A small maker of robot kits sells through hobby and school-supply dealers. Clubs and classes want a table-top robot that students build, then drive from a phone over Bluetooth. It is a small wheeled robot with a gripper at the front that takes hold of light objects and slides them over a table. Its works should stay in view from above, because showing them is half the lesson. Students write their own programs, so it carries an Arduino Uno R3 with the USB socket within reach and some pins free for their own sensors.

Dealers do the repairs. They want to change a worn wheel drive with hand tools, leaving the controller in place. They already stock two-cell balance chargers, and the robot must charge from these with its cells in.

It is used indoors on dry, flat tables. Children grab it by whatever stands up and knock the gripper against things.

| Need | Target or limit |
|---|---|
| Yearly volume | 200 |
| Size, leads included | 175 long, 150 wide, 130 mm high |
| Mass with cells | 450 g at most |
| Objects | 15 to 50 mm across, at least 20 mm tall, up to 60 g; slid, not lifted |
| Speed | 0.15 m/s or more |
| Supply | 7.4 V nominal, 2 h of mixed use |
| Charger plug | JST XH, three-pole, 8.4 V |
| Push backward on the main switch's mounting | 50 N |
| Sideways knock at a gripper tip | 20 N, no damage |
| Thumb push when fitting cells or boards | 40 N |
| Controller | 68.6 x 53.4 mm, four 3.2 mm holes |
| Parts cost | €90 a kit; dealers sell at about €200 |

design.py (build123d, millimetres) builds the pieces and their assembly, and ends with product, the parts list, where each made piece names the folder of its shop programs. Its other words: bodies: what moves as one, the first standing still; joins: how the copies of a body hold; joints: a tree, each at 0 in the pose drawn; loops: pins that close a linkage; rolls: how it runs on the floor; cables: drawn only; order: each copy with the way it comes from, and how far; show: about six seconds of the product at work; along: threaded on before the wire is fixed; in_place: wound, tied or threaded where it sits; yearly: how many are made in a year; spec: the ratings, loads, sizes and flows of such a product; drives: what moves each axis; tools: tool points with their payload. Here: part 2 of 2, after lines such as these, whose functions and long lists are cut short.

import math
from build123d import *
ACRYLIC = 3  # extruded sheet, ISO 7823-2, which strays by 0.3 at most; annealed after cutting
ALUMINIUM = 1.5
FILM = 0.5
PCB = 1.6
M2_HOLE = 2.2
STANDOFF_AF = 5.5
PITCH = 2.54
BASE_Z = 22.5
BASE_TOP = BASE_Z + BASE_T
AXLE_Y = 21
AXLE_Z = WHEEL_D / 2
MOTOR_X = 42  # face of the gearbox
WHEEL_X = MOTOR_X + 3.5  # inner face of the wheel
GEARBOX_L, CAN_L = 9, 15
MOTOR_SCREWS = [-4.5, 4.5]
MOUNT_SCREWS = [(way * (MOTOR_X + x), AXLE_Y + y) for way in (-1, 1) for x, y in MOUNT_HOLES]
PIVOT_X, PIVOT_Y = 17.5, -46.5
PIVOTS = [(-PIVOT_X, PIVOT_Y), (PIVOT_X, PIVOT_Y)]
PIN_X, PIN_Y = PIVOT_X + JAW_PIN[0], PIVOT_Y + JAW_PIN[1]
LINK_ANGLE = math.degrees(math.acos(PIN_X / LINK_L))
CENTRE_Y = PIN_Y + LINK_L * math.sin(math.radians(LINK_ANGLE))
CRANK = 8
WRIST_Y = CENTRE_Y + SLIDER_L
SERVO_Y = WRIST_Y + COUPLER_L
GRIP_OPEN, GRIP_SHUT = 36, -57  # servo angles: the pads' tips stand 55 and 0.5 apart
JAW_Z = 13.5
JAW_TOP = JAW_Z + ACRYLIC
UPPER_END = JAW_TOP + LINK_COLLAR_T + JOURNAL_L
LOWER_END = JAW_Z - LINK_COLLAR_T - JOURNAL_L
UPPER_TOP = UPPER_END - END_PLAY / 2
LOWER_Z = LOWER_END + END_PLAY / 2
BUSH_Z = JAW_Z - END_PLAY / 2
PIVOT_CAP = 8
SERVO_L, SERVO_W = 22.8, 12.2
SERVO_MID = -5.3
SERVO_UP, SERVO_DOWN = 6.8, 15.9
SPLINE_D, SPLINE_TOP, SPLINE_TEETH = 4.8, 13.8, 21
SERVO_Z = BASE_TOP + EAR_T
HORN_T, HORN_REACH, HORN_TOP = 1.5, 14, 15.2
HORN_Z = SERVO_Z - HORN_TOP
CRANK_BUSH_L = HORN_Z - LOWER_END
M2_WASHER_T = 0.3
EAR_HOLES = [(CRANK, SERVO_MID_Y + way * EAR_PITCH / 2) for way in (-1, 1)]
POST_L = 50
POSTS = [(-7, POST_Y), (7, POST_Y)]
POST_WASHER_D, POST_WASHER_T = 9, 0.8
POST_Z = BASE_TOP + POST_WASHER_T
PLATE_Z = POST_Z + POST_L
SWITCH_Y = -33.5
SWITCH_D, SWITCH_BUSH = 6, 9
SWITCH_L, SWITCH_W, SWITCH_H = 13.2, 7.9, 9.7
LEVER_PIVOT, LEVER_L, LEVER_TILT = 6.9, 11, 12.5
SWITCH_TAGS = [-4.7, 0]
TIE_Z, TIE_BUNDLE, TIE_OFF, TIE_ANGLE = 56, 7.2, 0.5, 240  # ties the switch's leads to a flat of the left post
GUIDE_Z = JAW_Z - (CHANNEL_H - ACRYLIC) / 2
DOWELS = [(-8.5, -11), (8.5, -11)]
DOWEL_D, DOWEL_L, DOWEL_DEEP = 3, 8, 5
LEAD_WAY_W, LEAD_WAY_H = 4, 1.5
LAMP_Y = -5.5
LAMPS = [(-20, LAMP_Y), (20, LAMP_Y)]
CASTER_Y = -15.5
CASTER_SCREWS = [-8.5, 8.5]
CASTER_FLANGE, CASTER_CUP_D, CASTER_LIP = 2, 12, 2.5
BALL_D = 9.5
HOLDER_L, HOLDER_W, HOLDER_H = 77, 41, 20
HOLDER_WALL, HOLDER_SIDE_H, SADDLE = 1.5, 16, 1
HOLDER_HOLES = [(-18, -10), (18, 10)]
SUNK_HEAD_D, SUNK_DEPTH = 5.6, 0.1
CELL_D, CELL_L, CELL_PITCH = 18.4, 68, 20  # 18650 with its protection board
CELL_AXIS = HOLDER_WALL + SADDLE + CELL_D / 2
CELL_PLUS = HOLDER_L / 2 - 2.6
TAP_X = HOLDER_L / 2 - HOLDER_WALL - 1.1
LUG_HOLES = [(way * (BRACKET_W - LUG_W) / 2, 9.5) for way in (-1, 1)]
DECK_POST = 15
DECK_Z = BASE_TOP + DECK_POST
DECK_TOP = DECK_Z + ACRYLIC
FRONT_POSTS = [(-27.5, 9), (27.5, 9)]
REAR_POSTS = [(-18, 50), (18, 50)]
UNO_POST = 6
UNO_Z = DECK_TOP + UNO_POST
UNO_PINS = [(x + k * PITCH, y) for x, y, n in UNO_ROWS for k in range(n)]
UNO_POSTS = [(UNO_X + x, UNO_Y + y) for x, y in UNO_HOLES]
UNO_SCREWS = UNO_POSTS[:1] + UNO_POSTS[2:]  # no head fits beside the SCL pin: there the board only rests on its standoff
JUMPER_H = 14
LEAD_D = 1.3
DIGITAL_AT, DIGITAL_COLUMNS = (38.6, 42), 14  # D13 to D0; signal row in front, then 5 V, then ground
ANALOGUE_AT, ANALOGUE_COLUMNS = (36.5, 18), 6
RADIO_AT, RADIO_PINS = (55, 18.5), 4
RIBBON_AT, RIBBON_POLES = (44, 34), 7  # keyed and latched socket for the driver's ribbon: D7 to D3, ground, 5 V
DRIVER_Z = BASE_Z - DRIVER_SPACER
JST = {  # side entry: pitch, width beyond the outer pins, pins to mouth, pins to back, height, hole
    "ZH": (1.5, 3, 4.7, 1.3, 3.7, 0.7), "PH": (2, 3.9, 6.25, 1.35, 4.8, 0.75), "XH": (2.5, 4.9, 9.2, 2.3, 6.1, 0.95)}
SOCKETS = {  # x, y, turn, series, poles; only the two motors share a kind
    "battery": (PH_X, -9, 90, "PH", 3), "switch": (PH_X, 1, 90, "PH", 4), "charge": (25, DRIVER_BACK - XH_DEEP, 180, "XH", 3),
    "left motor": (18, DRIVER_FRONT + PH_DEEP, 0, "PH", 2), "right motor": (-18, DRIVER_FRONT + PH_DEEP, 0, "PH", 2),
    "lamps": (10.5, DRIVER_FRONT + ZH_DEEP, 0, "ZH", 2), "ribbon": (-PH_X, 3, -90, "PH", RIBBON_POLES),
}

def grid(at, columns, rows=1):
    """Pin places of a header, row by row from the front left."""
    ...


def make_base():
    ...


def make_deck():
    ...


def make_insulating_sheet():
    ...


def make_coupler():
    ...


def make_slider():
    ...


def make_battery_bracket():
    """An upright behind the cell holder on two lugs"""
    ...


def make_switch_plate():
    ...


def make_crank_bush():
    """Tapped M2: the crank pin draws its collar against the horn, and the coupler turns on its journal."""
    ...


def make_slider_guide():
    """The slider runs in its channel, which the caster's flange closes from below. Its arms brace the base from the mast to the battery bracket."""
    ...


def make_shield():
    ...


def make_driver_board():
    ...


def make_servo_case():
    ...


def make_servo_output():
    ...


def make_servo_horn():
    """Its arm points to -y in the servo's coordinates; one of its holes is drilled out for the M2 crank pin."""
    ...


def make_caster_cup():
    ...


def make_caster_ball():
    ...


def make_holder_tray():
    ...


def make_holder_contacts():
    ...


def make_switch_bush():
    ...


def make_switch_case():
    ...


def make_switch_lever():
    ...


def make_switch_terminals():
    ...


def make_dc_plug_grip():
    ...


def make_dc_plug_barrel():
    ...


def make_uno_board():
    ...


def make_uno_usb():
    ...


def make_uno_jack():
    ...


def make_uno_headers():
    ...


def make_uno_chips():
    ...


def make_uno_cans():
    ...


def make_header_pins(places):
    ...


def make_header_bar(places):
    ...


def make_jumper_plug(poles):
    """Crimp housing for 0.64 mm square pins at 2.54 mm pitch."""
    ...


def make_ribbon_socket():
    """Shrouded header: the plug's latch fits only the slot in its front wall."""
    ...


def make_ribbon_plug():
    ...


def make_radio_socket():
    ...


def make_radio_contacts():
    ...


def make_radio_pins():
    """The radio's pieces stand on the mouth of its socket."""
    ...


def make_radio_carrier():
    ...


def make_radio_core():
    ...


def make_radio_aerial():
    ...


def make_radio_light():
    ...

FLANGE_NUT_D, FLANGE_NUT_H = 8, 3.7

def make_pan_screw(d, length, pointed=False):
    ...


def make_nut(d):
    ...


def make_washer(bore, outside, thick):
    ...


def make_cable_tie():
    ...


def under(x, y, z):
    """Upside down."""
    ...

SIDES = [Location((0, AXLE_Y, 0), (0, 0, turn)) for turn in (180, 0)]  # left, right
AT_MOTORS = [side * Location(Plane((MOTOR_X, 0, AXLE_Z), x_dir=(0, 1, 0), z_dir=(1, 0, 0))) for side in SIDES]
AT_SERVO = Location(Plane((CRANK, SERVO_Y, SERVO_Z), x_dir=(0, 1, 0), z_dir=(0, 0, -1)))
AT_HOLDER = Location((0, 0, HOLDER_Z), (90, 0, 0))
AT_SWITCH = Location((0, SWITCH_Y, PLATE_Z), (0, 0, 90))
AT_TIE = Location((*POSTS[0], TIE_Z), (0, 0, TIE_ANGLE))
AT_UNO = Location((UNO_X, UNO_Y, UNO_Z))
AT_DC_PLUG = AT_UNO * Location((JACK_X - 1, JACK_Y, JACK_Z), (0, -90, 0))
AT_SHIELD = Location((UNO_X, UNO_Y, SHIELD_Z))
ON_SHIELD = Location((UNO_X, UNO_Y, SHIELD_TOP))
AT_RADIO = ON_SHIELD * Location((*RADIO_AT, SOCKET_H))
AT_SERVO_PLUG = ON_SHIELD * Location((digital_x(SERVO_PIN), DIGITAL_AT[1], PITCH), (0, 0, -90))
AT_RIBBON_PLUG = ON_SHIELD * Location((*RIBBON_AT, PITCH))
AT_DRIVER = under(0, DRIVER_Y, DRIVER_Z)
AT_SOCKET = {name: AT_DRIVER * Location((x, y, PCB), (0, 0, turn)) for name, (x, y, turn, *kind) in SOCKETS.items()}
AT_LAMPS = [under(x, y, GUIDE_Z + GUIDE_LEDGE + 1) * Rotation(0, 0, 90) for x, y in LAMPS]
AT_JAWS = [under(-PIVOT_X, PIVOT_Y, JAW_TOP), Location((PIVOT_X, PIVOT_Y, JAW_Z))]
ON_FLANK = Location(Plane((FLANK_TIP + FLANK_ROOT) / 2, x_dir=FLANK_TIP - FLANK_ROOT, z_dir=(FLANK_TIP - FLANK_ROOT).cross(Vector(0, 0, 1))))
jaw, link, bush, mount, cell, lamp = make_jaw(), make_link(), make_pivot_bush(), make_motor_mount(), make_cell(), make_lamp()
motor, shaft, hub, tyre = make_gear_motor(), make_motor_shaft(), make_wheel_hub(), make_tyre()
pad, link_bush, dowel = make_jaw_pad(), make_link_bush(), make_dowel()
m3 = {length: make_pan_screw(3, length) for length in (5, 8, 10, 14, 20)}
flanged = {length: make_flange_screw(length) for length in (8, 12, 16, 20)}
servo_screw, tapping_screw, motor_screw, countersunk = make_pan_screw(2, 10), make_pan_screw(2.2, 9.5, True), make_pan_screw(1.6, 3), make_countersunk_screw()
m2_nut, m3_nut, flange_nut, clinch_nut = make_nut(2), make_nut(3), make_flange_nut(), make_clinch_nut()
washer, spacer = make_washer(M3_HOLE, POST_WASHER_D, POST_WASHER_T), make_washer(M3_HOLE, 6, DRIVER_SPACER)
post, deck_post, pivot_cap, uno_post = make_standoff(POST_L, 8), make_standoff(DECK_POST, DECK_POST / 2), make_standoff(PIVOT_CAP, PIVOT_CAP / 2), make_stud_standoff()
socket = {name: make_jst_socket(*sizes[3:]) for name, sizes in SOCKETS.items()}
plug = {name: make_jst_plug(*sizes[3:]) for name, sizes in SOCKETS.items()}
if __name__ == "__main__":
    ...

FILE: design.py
    stack_pins = [(x, -y) for x, y in UNO_PINS]
    digital_pins, analogue_pins = grid(DIGITAL_AT, DIGITAL_COLUMNS, 3), grid(ANALOGUE_AT, ANALOGUE_COLUMNS, 3)
    assembly = Compound(children=[
        Location((0, 0, BASE_Z)) * make_base(),  # Base-1
        *[side * Location((MOTOR_X, 0, AXLE_Z)) * mount for side in SIDES],  # Motor mount
        *[at * motor for at in AT_MOTORS],  # Gear motor
        *[at * shaft for at in AT_MOTORS],  # Motor shaft
        *[at * Location((x, 0, ALUMINIUM)) * motor_screw for at in AT_MOTORS for x in MOTOR_SCREWS],  # Motor screw
        *[at * Location((0, 0, WHEEL_X - MOTOR_X)) * hub for at in AT_MOTORS],  # Wheel hub
        *[at * Location((0, 0, WHEEL_X - MOTOR_X)) * tyre for at in AT_MOTORS],  # Tyre
        *[under(x, y, BASE_Z) * flanged[8] for x, y in MOUNT_SCREWS],  # Mount screw
        *[under(x, y, GUIDE_Z) * flanged[20] for x, y in LUG_HOLES],  # Bracket screw
        *[Location((x, y, BASE_TOP + ALUMINIUM)) * clinch_nut for x, y in MOUNT_SCREWS + LUG_HOLES],  # Bracket nut
        AT_SERVO * make_servo_case(),  # Servo case-1
        AT_SERVO * make_servo_output(),  # Servo output-1
        AT_SERVO * make_servo_horn(),  # Servo horn-1
        under(CRANK, SERVO_Y, HORN_Z) * make_pan_screw(2, 5),  # Horn screw-1
        *[Location((x, y, SERVO_Z)) * servo_screw for x, y in EAR_HOLES],  # Servo screw
        *[under(x, y, BASE_Z) * Rotation(0, 0, 30) * m2_nut for x, y in EAR_HOLES],  # Servo nut
        Location((0, SERVO_Y, HORN_Z + HORN_T)) * make_pan_screw(2, 8),  # Crank pin-1
        Location((0, SERVO_Y, LOWER_END)) * make_crank_bush(),  # Crank bush-1
        under(0, SERVO_Y, LOWER_END) * make_washer(M2_HOLE, 5, M2_WASHER_T),  # Crank washer-1
        under(0, SERVO_Y, LOWER_END - M2_WASHER_T) * m2_nut,  # Crank nut-1
        Location((0, WRIST_Y, LOWER_Z)) * make_coupler(),  # Coupler-1
        Location((0, CENTRE_Y, JAW_Z)) * make_slider(),  # Slider-1
        under(0, CENTRE_Y, UPPER_TOP) * Rotation(0, 0, -LINK_ANGLE) * link,  # Link-1
        Location((0, CENTRE_Y, LOWER_Z), (0, 0, -LINK_ANGLE)) * link,  # Link-2
        *[at * jaw for at in AT_JAWS],  # Jaw
        *[at * ON_FLANK * pad for at in AT_JAWS],  # Jaw pad
        *[under(x, y, UPPER_END) * link_bush for x, y in ((-PIN_X, PIN_Y), (0, CENTRE_Y))],  # Link bush
        *[Location((x, y, LOWER_END)) * link_bush for x, y in ((PIN_X, PIN_Y), (0, WRIST_Y), (0, CENTRE_Y))],  # Link bush
        Location((0, CENTRE_Y, UPPER_END)) * flanged[16],  # Centre pin-1
        *[Location(at) * flanged[12] for at in ((-PIN_X, PIN_Y, UPPER_END), (PIN_X, PIN_Y, JAW_TOP), (0, WRIST_Y, JAW_TOP))],  # Link pin
        under(-PIN_X, PIN_Y, JAW_Z) * flange_nut,  # Link nut-1
        *[under(x, y, LOWER_END) * flange_nut for x, y in ((PIN_X, PIN_Y), (0, WRIST_Y), (0, CENTRE_Y))],  # Link nut
        *[Location((x, y, BUSH_Z)) * bush for x, y in PIVOTS],  # Pivot bush
        *[under(x, y, BUSH_Z) * flanged[20] for x, y in PIVOTS],  # Pivot screw
        *[Location((x, y, BASE_TOP)) * pivot_cap for x, y in PIVOTS],  # Pivot standoff
        Location((0, 0, GUIDE_Z)) * make_slider_guide(),  # Slider guide-1
        *[Location((x, y, BASE_Z - DOWEL_DEEP)) * dowel for x, y in DOWELS],  # Guide dowel
        *[at * lamp for at in AT_LAMPS],  # Lamp
        Location((0, CASTER_Y, 0)) * make_caster_cup(),  # Caster cup-1
        Location((0, CASTER_Y, BALL_D / 2)) * make_caster_ball(),  # Caster ball-1
        *[under(x, CASTER_Y, GUIDE_Z - CASTER_FLANGE) * tapping_screw for x in CASTER_SCREWS],  # Caster screw
        *[under(x, y, GUIDE_Z - POST_WASHER_T) * m3[20] for x, y in POSTS],  # Post screw
        *[Location((x, y, z)) * washer for z in (BASE_TOP, GUIDE_Z - POST_WASHER_T) for x, y in POSTS],  # Post washer
        *[Location((x, y, POST_Z)) * post for x, y in POSTS],  # Switch post
        AT_TIE * Location((TIE_OFF, 0, 0)) * make_cable_tie(),  # Cable tie-1
        Location((0, 0, PLATE_Z)) * make_switch_plate(),  # Switch plate-1
        *[Location((x, y, PLATE_Z + ALUMINIUM)) * m3[8] for x, y in POSTS],  # Plate screw
        AT_SWITCH * make_switch_bush(),  # Switch bush-1
        AT_SWITCH * make_switch_case(),  # Switch case-1
        AT_SWITCH * make_switch_lever(),  # Switch lever-1
        AT_SWITCH * make_switch_terminals(),  # Switch terminals-1
        AT_SWITCH * Location((0, 0, ALUMINIUM)) * make_nut(6),  # Switch nut-1
        Location((0, 0, BASE_TOP)) * make_battery_bracket(),  # Battery bracket-1
        AT_HOLDER * make_holder_tray(),  # Holder tray-1
        AT_HOLDER * make_holder_contacts(),  # Holder contacts-1
        *[AT_HOLDER * Location((x, y, HOLDER_WALL - SUNK_DEPTH)) * countersunk for x, y in HOLDER_HOLES],  # Holder screw
        *[AT_HOLDER * under(x, y, -ALUMINIUM) * m3_nut for x, y in HOLDER_HOLES],  # Holder nut
        *[AT_HOLDER * Location((way * (CELL_PLUS - CELL_L), way * CELL_PITCH / 2, CELL_AXIS), (0, 90 * way, 0)) * cell for way in (-1, 1)],  # Cell
        AT_DRIVER * make_driver_board(),  # Driver board-1
        AT_SOCKET["battery"] * socket["battery"],  # Battery socket-1
        AT_SOCKET["battery"] * plug["battery"],  # Battery plug-1
        AT_SOCKET["switch"] * socket["switch"],  # Switch socket-1
        AT_SOCKET["switch"] * plug["switch"],  # Switch plug-1
        AT_SOCKET["charge"] * socket["charge"],  # Charge socket-1
        *[AT_SOCKET[name] * socket["left motor"] for name in ("left motor", "right motor")],  # Two-pole socket
        *[AT_SOCKET[name] * plug["left motor"] for name in ("left motor", "right motor")],  # Two-pole plug
        AT_SOCKET["lamps"] * socket["lamps"],  # Lamp socket-1
        AT_SOCKET["lamps"] * plug["lamps"],  # Lamp plug-1
        AT_SOCKET["ribbon"] * socket["ribbon"],  # Seven-pole socket-1
        AT_SOCKET["ribbon"] * plug["ribbon"],  # Seven-pole plug-1
        *[Location((x, y, DRIVER_Z)) * spacer for x, y in REAR_POSTS],  # Driver spacer
        *[under(x, y, DRIVER_Z - PCB) * m3[14] for x, y in REAR_POSTS],  # Driver screw
        *[under(x, y, BASE_Z) * m3[10] for x, y in FRONT_POSTS],  # Base screw
        *[Location((x, y, BASE_TOP)) * deck_post for x, y in FRONT_POSTS + REAR_POSTS],  # Deck standoff
        Location((0, 0, DECK_Z)) * make_deck(),  # Deck-1
        Location((0, 0, DECK_TOP)) * make_insulating_sheet(),  # Insulating sheet-1
        *[Location((x, y, DECK_TOP + FILM)) * m3[8] for x, y in FRONT_POSTS + REAR_POSTS],  # Deck screw
        *[Location((x, y, DECK_TOP)) * uno_post for x, y in UNO_POSTS],  # Uno standoff
        *[under(x, y, DECK_Z) * m3_nut for x, y in UNO_POSTS],  # Standoff nut
        *[Location((x, y, UNO_Z + PCB)) * m3[5] for x, y in UNO_SCREWS],  # Uno screw
        AT_UNO * make_uno_board(),  # Uno board-1
        AT_UNO * make_uno_usb(),  # Uno USB socket-1
        AT_UNO * make_uno_jack(),  # Uno jack-1
        AT_UNO * make_uno_headers(),  # Uno headers-1
        AT_UNO * make_uno_chips(),  # Uno chips-1
        AT_UNO * make_uno_cans(),  # Uno capacitors-1
        AT_DC_PLUG * make_dc_plug_grip(),  # DC plug grip-1
        AT_DC_PLUG * make_dc_plug_barrel(),  # DC plug barrel-1
        AT_SHIELD * make_shield(),  # Shield-1
        AT_SHIELD * Rotation(180, 0, 0) * make_header_bar(stack_pins),  # Stack header bars-1
        AT_SHIELD * Rotation(180, 0, 0) * make_header_pins(stack_pins),  # Stack header pins-1
        ON_SHIELD * make_header_bar(digital_pins),  # Digital header bar-1
        ON_SHIELD * make_header_pins(digital_pins),  # Digital header pins-1
        ON_SHIELD * make_header_bar(analogue_pins),  # Analogue header bar-1
        ON_SHIELD * make_header_pins(analogue_pins),  # Analogue header pins-1
        ON_SHIELD * Location(RADIO_AT) * make_radio_socket(),  # Radio socket-1
        ON_SHIELD * Location(RADIO_AT) * make_radio_contacts(),  # Radio socket contacts-1
        AT_RADIO * make_header_bar(grid((0, 0), RADIO_PINS)),  # Radio header-1
        AT_RADIO * make_radio_pins(),  # Radio pins-1
        AT_RADIO * make_radio_carrier(),  # Radio carrier-1
        AT_RADIO * make_radio_core(),  # Radio core-1
        AT_RADIO * make_radio_aerial(),  # Radio aerial-1
        AT_RADIO * make_radio_light(),  # Radio light-1
        AT_SERVO_PLUG * make_jumper_plug(3),  # Servo plug-1
        ON_SHIELD * Location(RIBBON_AT) * make_ribbon_socket(),  # Ribbon socket-1
        AT_RIBBON_PLUG * make_ribbon_plug(),  # Ribbon plug-1
    ])


# ---------------------------------------------------------------- product

def copies(name, *numbers):
    return [f"{name}-{n}" for n in numbers]


def first(*names):
    return [f"{name}-1" for name in names]


def made(folder, material, finish):
    return {"folder": folder, "material": material, "finish": finish}


def bought(name, material, finish, grams, **more):
    return {"bought": name, "material": material, "finish": finish, "grams": grams, **more}


def thread(d, pitch, start, end, x=0, y=0, male=False):
    return {"male": male, "d": d, "pitch": pitch, "from": [x, y, start], "to": [x, y, end]}


def standoff(length, deep, grams):
    return bought(f"hexagon standoff M3 x {length}, female-female, 5.5 across flats, brass", "brass", "brass", grams,
                  threads=[thread(3, 0.5, 0, deep), thread(3, 0.5, length, length - deep)])


def flange_screw(length, grams):
    return bought(f"flanged button head screw ISO 7380-2 M3 x {length}", "steel", "zinc steel", grams, threads=[thread(3, 0.5, 0, -length, male=True)])


def connector(name, place, grams):
    """The socket and the plug at one place of the driver board."""
    series, poles = SOCKETS[place][3:]
    header, housing, amps = {"ZH": ("ZR", "ZHR", 1), "PH": ("PH-K", "PHR", 2)}[series]
    return {f"{name} socket": bought(f"JST {series} socket S{poles}B-{header}, {amps} A", "PA66 and brass", "white plastic", grams),
            f"{name} plug": bought(f"JST {series} plug {housing}-{poles}, {amps} A", "PA66 and brass", "white plastic", grams * 0.75)}


def hinge(name, on, moves, x, y, z, axis=(0, 0, 1), **more):
    return {"name": name, "type": "hinge", "on": on, "moves": moves, "at": [x, y, z], "axis": list(axis), **more}


def put(names, way=(0, 0, 1), travel=40):
    return {"put": names, "from": list(way), "travel": travel}


def point(place, x, y, z):
    return tuple(round(v, 2) for v in (place * Location((x, y, z))).position)


def tail(place, at, way, length=3):
    """A wire's end on a terminal, and the first straight stretch away from it."""
    return [point(place, *at), point(place, *(a + length * w for a, w in zip(at, way)))]


def to_socket(name, pole):
    series, poles = SOCKETS[name][3:]
    pitch, _, deep, _, height, _ = JST[series]
    return tail(AT_SOCKET[name], ((pole - (poles - 1) / 2) * pitch, -deep - 1, height / 2), (0, -1, 0))[::-1]


def from_jumper(place, along):
    return tail(place, (along * PITCH, 0, JUMPER_H - 2), (0, 0, 1), 1.5)


def from_switch(tag, way, over):
    """From a tag of the switch down through the cable tie."""
    return tail(AT_SWITCH, (SWITCH_TAGS[tag], 0, -SWITCH_H - 2.7), (0.3, 0.9, -0.3), 1.5) + [over, point(AT_TIE, STANDOFF_AF / 2 + LEAD_D / 2, way * LEAD_D / 2, 0)]


def shifted(points, dx=0, dy=0, dz=0):
    return [(x + dx, y + dy, z + dz) for x, y, z in points]


def lead_way(lane, *places):
    """Along the slider guide's groove."""
    return [(x, LAMP_Y + lane, BASE_Z - LEAD_WAY_H / 2) for x in places]


def from_lamp(side, lane):
    """From a lamp's front or rear lead into the groove."""
    x = side * LAMPS[1][0]
    return [(x - side * run, LAMP_Y + lane * PITCH / 2, BASE_Z - 1.4 + run / 4) for run in (0, 2)] + lead_way(0.9 * lane, side * 13)


def wire(colour, points, d=LEAD_D):
    """A wire on the frame, running smoothly through its points."""
    spots = [Vector(p) for p in points]
    steps = [(b - a).normalized() for a, b in zip(spots, spots[1:])]
    ways = [steps[0], steps[0], *((a + b).normalized() for a, b in zip(steps[1:], steps[2:-1])), steps[-1], steps[-1]]
    return {"d": d, "finish": f"{colour} plastic", "through": [["frame", list(p), [round(v, 3) for v in way]] for p, way in zip(points, ways)]}


N20 = "micro metal gear motor N20, 6 V, 100 rpm"
WHEEL = "wheel 34 x 7 for N20 motors, 3 mm D bore, rubber tyre"
SERVO = "hobby servo micro 13 g, metal gears, 0.18 N m"
CASTER = "ball caster 9.5 mm, steel ball in a plastic cup, two screw holes"
TOGGLE = "miniature toggle switch MTS-101, on-off, 3 A, steel frame"
HOLDER = "battery holder 2 x 18650, 77 x 41 x 20, end leads and middle lead, 7.4 V"
UNO = "Arduino Uno R3 controller board, 7 to 12 V"
RADIO = "Bluetooth module HC-06, 5 V 40 mA"
DC_PLUG = "DC plug 5.5 x 2.1, moulded on its leads"
STACK_HEADER = "pin header set for Arduino R3 shields, 1x6, 2 of 1x8, 1x10, 2.54 mm pitch"
DIGITAL_HEADER = "pin header 3x14, 2.54 mm pitch, straight"
ANALOGUE_HEADER = "pin header 3x6, 2.54 mm pitch, straight"
SOCKET_STRIP = "socket strip 1x4, 2.54 mm pitch"
ALLOY = "aluminium 5052-H32"
RED, BLACK, BROWN, ORANGE, WHITE = "#a01828", "black", "#4a2418", "#d8601c", "white"
DRIVER_PLUGS = first("Battery plug", "Switch plug", "Lamp plug", "Seven-pole plug") + copies("Two-pole plug", 1, 2)
DRIVER_SOCKETS = [name.replace("plug", "socket") for name in DRIVER_PLUGS] + ["Charge socket-1"]
BELOW, LEFT, RIGHT, FRONT, BEHIND = (0, 0, -1), (-1, 0, 0), (1, 0, 0), (0, -1, 0), (0, 1, 0)
OVER_LEVER = [[0, 0, SWITCH_BUSH - 1], [0, -3, SWITCH_BUSH + 13]]

SERVO_LEAD = [(8, 48, 86), (17, 49, 85.5), (27, 52, 84), (37, 59, 77), (41.5, 61, 59), (39.5, 58.5, 43), (33, 50, 36), (23, 43, 36), (12, 40.5, 38)]
SIGNAL_LEAD = [(28.5, 44.5, 85.5), (33.5, 51, 82), (35, 62, 71), (36, 64, 51), (39, 62, 33), (43, 59, 20)]
SWITCH_LEAD = [(-12.5, -30, 48.5), (-24, -27.5, 48), (-36, -25, 45.5), (-45, -15, 43), (-49, 2, 42), (-51, 14, 40.5), (-45.5, 24, 38), (-43, 34, 35), (-44, 45, 27)]

product = {
    "name": "Gripper robot",
    "yearly": 200,
    "pieces": {
        "Base": made("base", "acrylic", "clear"),
        "Deck": made("deck", "acrylic", "clear"),
        "Jaw": made("jaw", "acrylic", "clear"),
        "Jaw pad": made("jaw_pad", "rubber", "clear"),
        "Link": made("link", "acrylic", "clear"),
        "Slider": made("slider", "aluminium 6061-T6", "aluminium"),
        "Coupler": made("coupler", "acrylic", "clear"),
        "Insulating sheet": made("insulating_sheet", "PP", "#e2d264 plastic"),
        "Motor mount": made("motor_mount", ALLOY, "aluminium"),
        "Battery bracket": made("battery_bracket", ALLOY, "aluminium"),
        "Switch plate": made("switch_plate", ALLOY, "aluminium"),
        "Pivot bush": made("pivot_bush", "brass C360", "brass"),
        "Link bush": made("link_bush", "brass C360", "brass"),
        "Crank bush": {**made("crank_bush", "brass C360", "brass"), "threads": [thread(2, 0.4, 0, CRANK_BUSH_L)]},
        "Slider guide": made("slider_guide", "acetal (POM)", "black plastic"),
        "Shield": made("shield", "FR4", "#16204e plastic"),
        "Driver board": made("driver_board", "FR4", "red plastic"),
        "Gear motor": bought(N20, "steel", "zinc steel", 8.5, threads=[thread(1.6, 0.35, 0, -1.5, x) for x in MOTOR_SCREWS]),
        "Motor shaft": bought(N20, "steel", "steel", 1.5),
        "Wheel hub": bought(WHEEL, "ABS", "light grey plastic", 2.2),
        "Tyre": bought(WHEEL, "rubber", "black rubber", 2.6),
        "Servo case": bought(SERVO, "PA6-GF30", "black plastic", 12.7),
        "Servo output": bought(SERVO, "brass", "brass", 0.7, threads=[thread(2, 0.4, SPLINE_TOP, SPLINE_TOP - 4.5)]),
        "Servo horn": bought("servo horn, single arm, 21 teeth", "acetal (POM)", "white plastic", 0.3),
        "Caster cup": bought(CASTER, "ABS", "black plastic", 1),
        "Caster ball": bought(CASTER, "steel", "chrome", 3.5),
        "Holder tray": bought(HOLDER, "PP", "#1e1e1e plastic", 13.2),
        "Holder contacts": bought(HOLDER, "spring steel, nickel plated", "nickel", 1.3, flexible=True),
        "Cell": bought("protected lithium-ion cell 18650, 3.7 V 2500 mAh, 68 long", "steel", "#514d60 plastic", 46),
        "Switch bush": bought(TOGGLE, "brass", "nickel plated", 2.1, threads=[thread(SWITCH_D, 0.75, 0.5, SWITCH_BUSH, male=True)]),
        "Switch case": bought(TOGGLE, "thermoset plastic", "black plastic", 1.2),
        "Switch lever": bought(TOGGLE, "brass", "chrome", 0.9),
        "Switch terminals": bought(TOGGLE, "brass", "tinned", 0.12),
        "Switch nut": bought("panel nut M6 x 0.75, 8 across flats", "brass", "nickel plated", 0.45, threads=[thread(SWITCH_D, 0.75, 0, 2)]),
        "Lamp": {"bought": "LED 3", "finish": "red plastic"},
        "Uno board": bought(UNO, "FR4", "#14264e plastic", 12),
        "Uno USB socket": bought(UNO, "brass", "nickel", 3.5),
        "Uno jack": bought(UNO, "PBT", "black plastic", 1.5),
        "Uno headers": bought(UNO, "PBT", "black plastic", 2.5),
        "Uno chips": bought(UNO, "epoxy", "black plastic", 4),
        "Uno capacitors": bought(UNO, "aluminium", "aluminium", 1.5),
        "DC plug grip": bought(DC_PLUG, "PVC", "black plastic", 2.5),
        "DC plug barrel": bought(DC_PLUG, "brass", "nickel", 1.2),
        "Radio header": bought(RADIO, "PBT", "black plastic", 0.1),
        "Radio pins": bought(RADIO, "brass", "tinned", 0.2),
        "Radio carrier": bought(RADIO, "FR4", "#39435a plastic", 1.9),
        "Radio core": bought(RADIO, "FR4", "#26282e paint", 1),
        "Radio aerial": bought(RADIO, "copper", "gold", 0.03),
        "Radio light": bought(RADIO, "epoxy", "#ff2040 plastic", 0.01),
        "Radio socket": bought(SOCKET_STRIP, "PBT", "black plastic", 0.15),
        "Radio socket contacts": bought(SOCKET_STRIP, "phosphor bronze", "tinned", 0.05),
        "Stack header bars": bought(STACK_HEADER, "PBT", "black plastic", 0.6),
        "Stack header pins": bought(STACK_HEADER, "brass", "tinned", 1.3),
        "Digital header bar": bought(DIGITAL_HEADER, "PBT", "black plastic", 0.8),
        "Digital header pins": bought(DIGITAL_HEADER, "brass", "tinned", 1.7),
        "Analogue header bar": bought(ANALOGUE_HEADER, "PBT", "black plastic", 0.35),
        "Analogue header pins": bought(ANALOGUE_HEADER, "brass", "tinned", 0.7),
        "Servo plug": bought("crimp plug 1x3, 2.54 mm pitch", "PBT and brass", "black plastic", 0.4),
        "Ribbon socket": bought("Molex SL shrouded header 1x7, 2.54 mm pitch, keyed, 3 A", "PBT and brass", "black plastic", 0.9),
        "Ribbon plug": bought("Molex SL crimp plug 1x7 with latch, 2.54 mm pitch, 3 A", "PBT and brass", "black plastic", 0.9),
        **connector("Battery", "battery", 0.2), **connector("Switch", "switch", 0.24), **connector("Two-pole", "left motor", 0.16),
        **connector("Lamp", "lamps", 0.08), **connector("Seven-pole", "ribbon", 0.4),
        "Charge socket": bought("JST XH socket S3B-XH-A, 3 A, inlet for an outside two-cell balance charger", "PA66 and brass", "white plastic", 0.35),
        "Switch post": standoff(POST_L, 8, 10.4),
        "Deck standoff": standoff(DECK_POST, DECK_POST / 2, 2.6),
        "Pivot standoff": standoff(PIVOT_CAP, PIVOT_CAP / 2, 1.4),
        "Uno standoff": bought("male-female hexagon standoff M3 x 6 + 6, 5.5 across flats, brass", "brass", "brass", 1.4,
                               threads=[thread(3, 0.5, -0.75, -6, male=True), thread(3, 0.5, UNO_POST, 1.5)]),
        "Holder screw": bought("countersunk screw DIN 963 M3 x 6, nylon", "PA6", "white plastic", 0.05, threads=[thread(3, 0.5, -1.3, -6, male=True)]),  # can't cut a cell's sleeve
        "Cable tie": bought("cable tie 2.5 x 100, nylon, 80 N", "PA66", "black plastic", 0.1, flexible=True),
        "Driver spacer": bought("round spacer M3 x 4, bore 3.2, outside 6, nylon", "PA6", "white plastic", 0.1),
        # M3 screws that clamp acrylic take 0.15 N m, the mast's two 0.35 on their wide washers, and the servo's two M2 only 0.04; all nuts run free, and every metal thread gets a thread-locker made for use near plastics
        "Mount screw": flange_screw(8, 0.6), "Link pin": flange_screw(12, 0.8), "Centre pin": flange_screw(16, 1), "Pivot screw": flange_screw(20, 1.15), "Bracket screw": flange_screw(20, 1.15),
        "Link nut": bought("flange nut M3, smooth, class 8, zinc plated", "steel", "zinc steel", 0.7, threads=[thread(3, 0.5, 0, FLANGE_NUT_H)]),
        "Post washer": bought("large or penny washer ISO7093 M3, 9 x 0.8, zinc steel", "mild steel", "zinc steel", 0.35),
        **{name: {"bought": size} for name, size in {
            "Motor screw": "ISO7045 M1.6x3", "Horn screw": "ISO7045 M2x5", "Servo screw": "ISO7045 M2x10", "Crank pin": "ISO7045 M2x8",
            "Uno screw": "ISO7045 M3x5", "Plate screw": "ISO7045 M3x8", "Base screw": "ISO7045 M3x10", "Deck screw": "ISO7045 M3x8",
            "Driver screw": "ISO7045 M3x14", "Post screw": "ISO7045 M3x20", "Caster screw": "TAPPING 2.2x9.5", "Guide dowel": "ISO2338 3x8",
            "Servo nut": "ISO4032 M2", "Bracket nut": "CLINCH M3", "Holder nut": "ISO4032 M3", "Standoff nut": "ISO4032 M3",
            "Crank nut": "ISO4032 M2", "Crank washer": "ISO7089 M2"}.items()},
    },
    "bodies": {
        "frame": ["Base-1"],
        "left wheel": first("Motor shaft", "Wheel hub", "Tyre"),
        "right wheel": ["Motor shaft-2", "Wheel hub-2", "Tyre-2"],
        "caster ball": ["Caster ball-1"],
        "crank": first("Servo output", "Servo horn", "Horn screw", "Crank pin", "Crank bush", "Crank washer", "Crank nut"),
        "coupler": ["Coupler-1"],
        "slider": ["Slider-1", "Centre pin-1", "Link pin-3", *copies("Link nut", 3, 4), *copies("Link bush", 2, 4, 5)],
        "left link": ["Link-1"],
        "right link": ["Link-2"],
        "left jaw": first("Jaw", "Jaw pad", "Link pin", "Link nut", "Link bush"),
        "right jaw": ["Jaw-2", "Jaw pad-2", "Link pin-2", "Link nut-2", "Link bush-3"],
        "lever": ["Switch lever-1"],
    },
    "joins": [
        ["Wheel hub-1", "Motor shaft-1", "press"], ["Wheel hub-2", "Motor shaft-2", "press"],
        ["Cell-1", "Holder tray-1", "snap"], ["Cell-2", "Holder tray-1", "snap"],
        *[[name, "Uno board-1", "solder"] for name in first("Uno USB socket", "Uno headers", "Uno chips")],
        *[[name, "Slider guide-1", "press"] for name in copies("Lamp", 1, 2) + copies("Guide dowel", 1, 2)],
        *[[f"Bracket nut-{n}", sheet, "press"] for n, sheet in enumerate(copies("Motor mount", 1, 1, 2, 2) + copies("Battery bracket", 1, 1), 1)],
        ["Jaw pad-1", "Jaw-1", "glue"], ["Jaw pad-2", "Jaw-2", "glue"],
        *[[name, "Shield-1", "solder"] for name in first("Stack header pins", "Digital header pins", "Analogue header pins", "Radio socket contacts", "Ribbon socket")],
        ["Analogue header bar-1", "Analogue header pins-1", "press"], ["Radio socket-1", "Radio socket contacts-1", "press"], ["Radio pins-1", "Radio carrier-1", "solder"],
        *[[name, "Driver board-1", "solder"] for name in DRIVER_SOCKETS],
        ["Cable tie-1", "Switch post-1", "tie"],
        ["Servo plug-1", "Digital header pins-1", "press"], ["Ribbon plug-1", "Ribbon socket-1", "press"],
        ["Stack header pins-1", "Uno headers-1", "press"], ["Radio pins-1", "Radio socket-1", "press"], ["DC plug barrel-1", "Uno jack-1", "press"],
        *[[plug, socket, "press"] for plug, socket in zip(DRIVER_PLUGS, DRIVER_SOCKETS)],
    ],
    "joints": [
        hinge("left wheel", "frame", "left wheel", -MOTOR_X, AXLE_Y, AXLE_Z, RIGHT),
        hinge("right wheel", "frame", "right wheel", MOTOR_X, AXLE_Y, AXLE_Z, RIGHT),
        hinge("caster", "frame", "caster ball", 0, CASTER_Y, BALL_D / 2, RIGHT),
        hinge("grip", "frame", "crank", CRANK, SERVO_Y, HORN_Z, range=[GRIP_SHUT, GRIP_OPEN]),
        hinge("crank pin", "crank", "coupler", 0, SERVO_Y, LOWER_Z),
        {"name": "slider", "type": "slide", "on": "frame", "moves": "slider", "at": [0, CASTER_Y, JAW_Z + ACRYLIC / 2], "axis": [0, 1, 0]},
        hinge("left link", "slider", "left link", 0, CENTRE_Y, UPPER_TOP),
        hinge("right link", "slider", "right link", 0, CENTRE_Y, LOWER_Z),
        hinge("left jaw", "frame", "left jaw", -PIVOT_X, PIVOT_Y, JAW_Z),
        hinge("right jaw", "frame", "right jaw", PIVOT_X, PIVOT_Y, JAW_Z),
        hinge("power", "frame", "lever", 0, SWITCH_Y, PLATE_Z + LEVER_PIVOT, LEFT, range=[0, 2 * LEVER_TILT], holds_by=first("Switch lever", "Switch bush")),
    ],
    "loops": [
        {"between": ["coupler", "slider"], "at": [0, WRIST_Y, JAW_Z], "axis": [0, 0, 1]},
        {"between": ["left link", "left jaw"], "at": [-PIN_X, PIN_Y, JAW_TOP], "axis": [0, 0, 1]},
        {"between": ["right link", "right jaw"], "at": [PIN_X, PIN_Y, JAW_Z], "axis": [0, 0, 1]},
    ],
    "drives": [  # the motors' figures are those at 6 V, the servo's at 4.8 V
        {"joint": "left wheel", "by": ["Gear motor-1", "Motor shaft-1"], "rated": 0.03, "peak": 0.12, "speed": 600},
        {"joint": "right wheel", "by": ["Gear motor-2", "Motor shaft-2"], "rated": 0.03, "peak": 0.12, "speed": 600},
        {"joint": "grip", "by": ["Servo case-1", "Servo output-1"], "rated": 0.06, "peak": 0.18, "speed": 600},
    ],
    # The jaws slide their load over the table and don't lift it; their pads hold cylinders of 12 to 60 (the widest needs a friction of 0.55) with about 2 N a side at the servo's rated torque
    "tools": [{"on": "Jaw-2", "at": [PIVOT_X, PIVOT_Y - 25, JAW_Z], "payload_kg": 0.06}],
    "rolls": {"along": list(FRONT), "wheels": [["left wheel", "Tyre-1"], ["right wheel", "Tyre-2"], ["caster", "Caster ball-1"]]},
    # Rails
    #   7.4 V, 2 A: two protected 18650 cells -> driver board, 2 A resettable fuse -> toggle switch (cuts everything) -> diode that trips the fuse if cells are reversed, H-bridges, 5 V converter, Uno's jack (0.1 A)
    #   5 V, 2 A: step-down converter on the driver board -> the ribbon's two thick wires -> shield -> servo (0.8 A stalled) and radio (0.04 A)
    #   charging, 8.4 V, 0.8 A, with the cells in place and the switch off: a two-cell balance charger plugs into the JST XH socket at the tail (minus, middle, plus); plus and middle are fused
    # Loads
    #   left and right motor, 0.5 A stalled each: DRV8833 bridges B and A, pulsed to a mean of 6 V, by their own pairs; commanded from D6, D5 and D4, D3 by the ribbon
    #   servo with its potentiometer: three-wire lead to D9 on the shield, whose 5 V pin lies in the middle, so a turned plug does no harm
    #   grip force: the servo's current returns through a shunt on the shield, read on A3; the controller stops closing at 0.27 A (the rated 0.06 N m), so the servo holds without stalling
    #   two lamps in series: transistor on the driver board, commanded from D7 by the ribbon
    #   radio: socket on the shield, D0 and D1
    "cables": [
        wire(RED, tail(AT_HOLDER, (HOLDER_WALL - HOLDER_L / 2, -CELL_PITCH / 2, HOLDER_H - 2), LEFT) + [(-47, -14.5, 33), (-47.5, -4, 32), (-41.5, 6, 33), (-39.5, 22, 33), (-40, 35, 31), (-42, 43, 21)] + to_socket("battery", 2)),
        wire(WHITE, tail(AT_HOLDER, (TAP_X, -CELL_PITCH / 2, CELL_AXIS - 6), BELOW, 7) + [(34, 14, 35), (27, 32, 32), (12, 42, 30), (-14, 42, 30), (-32, 41, 29.5), (-41.5, 42, 22)] + to_socket("battery", 1)),
        wire(BLACK, tail(AT_HOLDER, (HOLDER_WALL - HOLDER_L / 2, CELL_PITCH / 2, HOLDER_WALL + 1.5), LEFT) + [(-46.5, 0, 51), (-45, 7, 41), (-41, 16, 36), (-37, 26, 34), (-38, 36, 30), (-41, 39.5, 20)] + to_socket("battery", 0)),
        wire(RED, from_switch(0, -1, (-8, -32.5, 63)) + SWITCH_LEAD + [(-42, 49.5, 17)] + to_socket("switch", 0)),
        wire(RED, from_switch(1, 1, (-6, -31.5, 62)) + shifted(SWITCH_LEAD, 0.5, -1, -1.2) + [(-43, 51.5, 17)] + to_socket("switch", 1)),
        wire(RED, tail(AT_DC_PLUG, (0, -0.7, 32), (-0.6, 0, 0.8), 2) + [(-69.5, 11.5, 53), (-72, 7, 43), (-72, -1, 32), (-67, -7, 23), (-60, -10, 19), (-53, -9, 21), (-50, -4, 26), (-53, 1, 34), (-56, 9, 40), (-54, 20, 40), (-48, 36, 36), (-46, 50, 26), (-43, 54, 17)] + to_socket("switch", 2)),
        wire(BLACK, tail(AT_DC_PLUG, (-0.7, 0.7, 32), (-0.8, 0, 0.6), 2) + [(-67.5, 13, 51), (-63, 6, 40), (-58, 0, 31), (-52, -2, 22), (-44, 1, 12), (-40, 12, 8), (-39, 32, 8), (-45, 46, 9), (-42, 55, 12.5)] + to_socket("switch", 3)),
        *[wire(colour, from_jumper(AT_SERVO_PLUG, k) + shifted(SERVO_LEAD, 0, -1.3 * k, -0.4 * k) + tail(AT_SERVO, (SERVO_MID + SERVO_L / 2 - 1, -1.1 * k, 4 - SERVO_DOWN), (1, 0, 0.3))[::-1], 1.1)
          for k, colour in ((1, ORANGE), (0, RED), (-1, BROWN))],
        *[wire(BROWN, from_jumper(AT_RIBBON_PLUG, k - 3) + [point(AT_RIBBON_PLUG, (k - 3) * PITCH + 3.5, 0.5 * (5 - k), JUMPER_H + 4.5)] + shifted(SIGNAL_LEAD, -0.8 * (k - 2), -0.7 * (k - 2)) + to_socket("ribbon", k), 1) for k in range(5)],
        wire(BLACK, from_jumper(AT_RIBBON_PLUG, 2) + [(25, 44, 88), (33, 49, 89), (42, 50, 87), (50, 52, 76), (53, 54, 61), (49, 56, 46), (46, 54, 28), (42, 51, 16.5)] + to_socket("ribbon", 5)),
        wire(BROWN, from_jumper(AT_RIBBON_PLUG, 3) + [(27, 40.5, 86.5), (35, 43, 85.5), (41.5, 46, 78), (51, 44, 69), (57, 40, 59), (57, 36, 49), (51, 38, 38), (45, 45, 27), (41.5, 48.5, 16.5)] + to_socket("ribbon", 6)),
        *[wire(colour, tail(at, (way * 4 * side, 0, -GEARBOX_L - CAN_L - 2), (side, 0.35 * way - 0.5, 0)) + [(side * (17 - way / 2), 29 + 2 * way, 14.5 + way)] + to_socket(name, (1 + way * side) // 2), 1)
          for at, side, name in zip(AT_MOTORS, (-1, 1), ("left motor", "right motor")) for way, colour in ((1, RED), (-1, BLACK))],
        wire(RED, from_lamp(-1, 1) + lead_way(0.9, -8.5) + [(-5, -2.5, 21.7), (-5, 4, 21.5), (-8.5, 14, 20.5), (-11.2, 26, 17.5)] + to_socket("lamps", 1), 1),
        wire(BLACK, from_lamp(-1, -1) + from_lamp(1, -1)[::-1], 1),
        wire(BLACK, from_lamp(1, 1) + lead_way(0.9, 3) + [(-1.5, -2, 21.7), (-3.5, 4, 21.5), (-7, 14, 20.5), (-9.7, 26, 17.5)] + to_socket("lamps", 0), 1),
    ],
    # What comes from below is fitted with the base lying on its back, so that it rests in place until its screws are in
    "order": [
        {"put": ["Base-1"]},
        put(first("Servo case", "Servo output")),
        put(copies("Servo screw", 1, 2)),
        put(copies("Servo nut", 1, 2), BELOW),
        {"group": "holder", "steps": [
            {"put": ["Battery bracket-1"]},
            put(copies("Bracket nut", 5, 6), travel=50),
            put(first("Holder tray", "Holder contacts"), FRONT),
            put(copies("Holder screw", 1, 2), FRONT),
            put(copies("Holder nut", 1, 2), BEHIND),
        ]},
        {"group": "guide", "steps": [{"put": ["Slider guide-1"]}, put(copies("Lamp", 1, 2) + copies("Guide dowel", 1, 2))]},
        put(["@guide"], BELOW),
        put(["@holder"], travel=60),
        put(copies("Bracket screw", 1, 2), BELOW),
        {"group": "crank", "steps": [{"put": ["Servo horn-1"]}, put(["Crank pin-1"]), put(["Crank bush-1"], BELOW)]},
        put(["@crank"], BELOW),
        put(["Horn screw-1"], BELOW),

        *[{"group": f"jaw {n}", "steps": [{"put": [f"Jaw-{n}"]}, put([f"Jaw pad-{n}"], way), put([f"Pivot screw-{n}"], BELOW), put([f"Pivot bush-{n}"])]} for n, way in ((1, RIGHT), (2, LEFT))],
        put(["@jaw 2"], BELOW),
        put(["Pivot standoff-2"]),
        put(["Link bush-3"], BELOW),
        {"group": "slider", "steps": [
            {"put": ["Slider-1"]},
            put(["Link bush-2"]),
            put(["Link-1"]),
            put(["Centre pin-1"]),
            put(["Link bush-5"], BELOW),
            put(["Link-2"], BELOW),
            put(["Link nut-4"], BELOW),
            put(["Link bush-4"], BELOW),
            put(["Coupler-1"], BELOW),
            put(["Link pin-3"]),
            put(["Link nut-3"], BELOW),
        ]},
        put(["@slider"], BELOW),
        put(first("Caster cup", "Caster ball"), BELOW),
        put(copies("Caster screw", 1, 2), BELOW),
        put(["Crank washer-1"], BELOW),
        put(["Crank nut-1"], BELOW),
        put(["Link pin-2"]),
        put(["Link nut-2"], BELOW),
        put(["Link bush-1"], BELOW),
        put(["@jaw 1"], BELOW),
        put(first("Pivot standoff", "Link pin")),
        put(["Link nut-1"], BELOW),
        *[{"group": f"drive {n}", "steps": [
            {"put": [f"Motor mount-{n}"]},
            put(copies("Bracket nut", 2 * n - 1, 2 * n)),
            put([f"Gear motor-{n}", f"Motor shaft-{n}"], inward),
            put(copies("Motor screw", 2 * n - 1, 2 * n), outward),
            put([f"Wheel hub-{n}", f"Tyre-{n}"], outward),
        ]} for n, inward, outward in ((1, RIGHT, LEFT), (2, LEFT, RIGHT))],
        put(["@drive 1"], LEFT),  # each drive slides on and off whole, by its two screws from below
        put(copies("Mount screw", 1, 2), BELOW),
        put(["@drive 2"], RIGHT),
        put(copies("Mount screw", 3, 4), BELOW),
        {"group": "driver", "steps": [
            {"put": ["Driver board-1"]},
            put(DRIVER_SOCKETS, BELOW),
            put(first("Battery plug", "Switch plug"), LEFT),
            put(copies("Two-pole plug", 1, 2) + ["Lamp plug-1"], FRONT),
            put(["Seven-pole plug-1"], RIGHT),
            put(copies("Driver screw", 1, 2), BELOW),
            put(copies("Driver spacer", 1, 2)),
        ]},
        put(["@driver"], BELOW),
        put(copies("Base screw", 1, 2), BELOW),
        put(copies("Deck standoff", 1, 2, 3, 4), travel=60),
        {"group": "deck", "steps": [
            {"put": ["Deck-1"]},
            put(["Insulating sheet-1"]),
            put(copies("Uno standoff", 1, 2, 3, 4)),
            put(copies("Standoff nut", 1, 2, 3, 4), BELOW),
        ]},
        {"put": ["@deck"], "path": [[0, 0, 7], [0, 70, 7]]},
        put(copies("Deck screw", 1, 2, 3, 4)),
        put(first("Uno board", "Uno USB socket", "Uno jack", "Uno headers", "Uno chips", "Uno capacitors")),
        put(copies("Uno screw", 1, 2, 3)),
        {"group": "shield", "steps": [
            {"put": ["Shield-1"]},
            put(first("Stack header bars", "Stack header pins"), BELOW),
            put(first("Digital header bar", "Digital header pins")),
            put(first("Analogue header bar", "Analogue header pins")),
            put(first("Radio socket", "Radio socket contacts")),
            put(["Ribbon socket-1"]),
        ]},
        put(["@shield"]),
        put(first("Servo plug", "Ribbon plug")),
        put(first("Radio header", "Radio pins", "Radio carrier", "Radio core", "Radio aerial", "Radio light")),
        put(first("DC plug grip", "DC plug barrel"), LEFT),
        {"put": copies("Cell", 1, 2), "path": [[0, -HOLDER_H, 0], [0, -HOLDER_H, 60]]},
        put(copies("Post washer", 3, 4), BELOW),
        put(copies("Post screw", 1, 2), BELOW),
        put(copies("Post washer", 1, 2), travel=60),
        put(copies("Switch post", 1, 2), travel=60),
        {"group": "switch", "steps": [
            {"put": first("Switch bush", "Switch case", "Switch lever", "Switch terminals")},
            {"put": ["Switch plate-1"], "path": OVER_LEVER},
            {"put": ["Switch nut-1"], "path": OVER_LEVER},
        ]},
        put(["@switch"]),
        put(copies("Plate screw", 1, 2)),
        {"put": ["Cable tie-1"], "in_place": "tied"},
    ],
    "show": [
        {"light": True, "seconds": 0.3},
        {"move": {"grip": GRIP_OPEN}, "seconds": 0.7},
        {"move": {"roll": 120}, "seconds": 1.6},
        {"move": {"grip": GRIP_SHUT}, "seconds": 1},
        {"move": {"roll": 0}, "seconds": 1.6},
        {"move": {"grip": 0}, "seconds": 0.8},
    ],
    "spec": {
        "grams": 340, "volts": 7.4, "size": [None, 150, 112],
        "work": [{"drive": "grip", "by": "motor", "out": "right jaw", "travel": 45, "newtons": 70, "rated": 60}],  # 1 N at each tip holds 60 g
        "loads": [{"on": "Switch plate-1", "newtons": 50, "way": list(BEHIND)}, {"on": "Jaw-2", "newtons": 20, "way": list(LEFT), "at": [PIVOT_X + 6, PIVOT_Y - 34, JAW_Z + ACRYLIC / 2]}],
    },
}
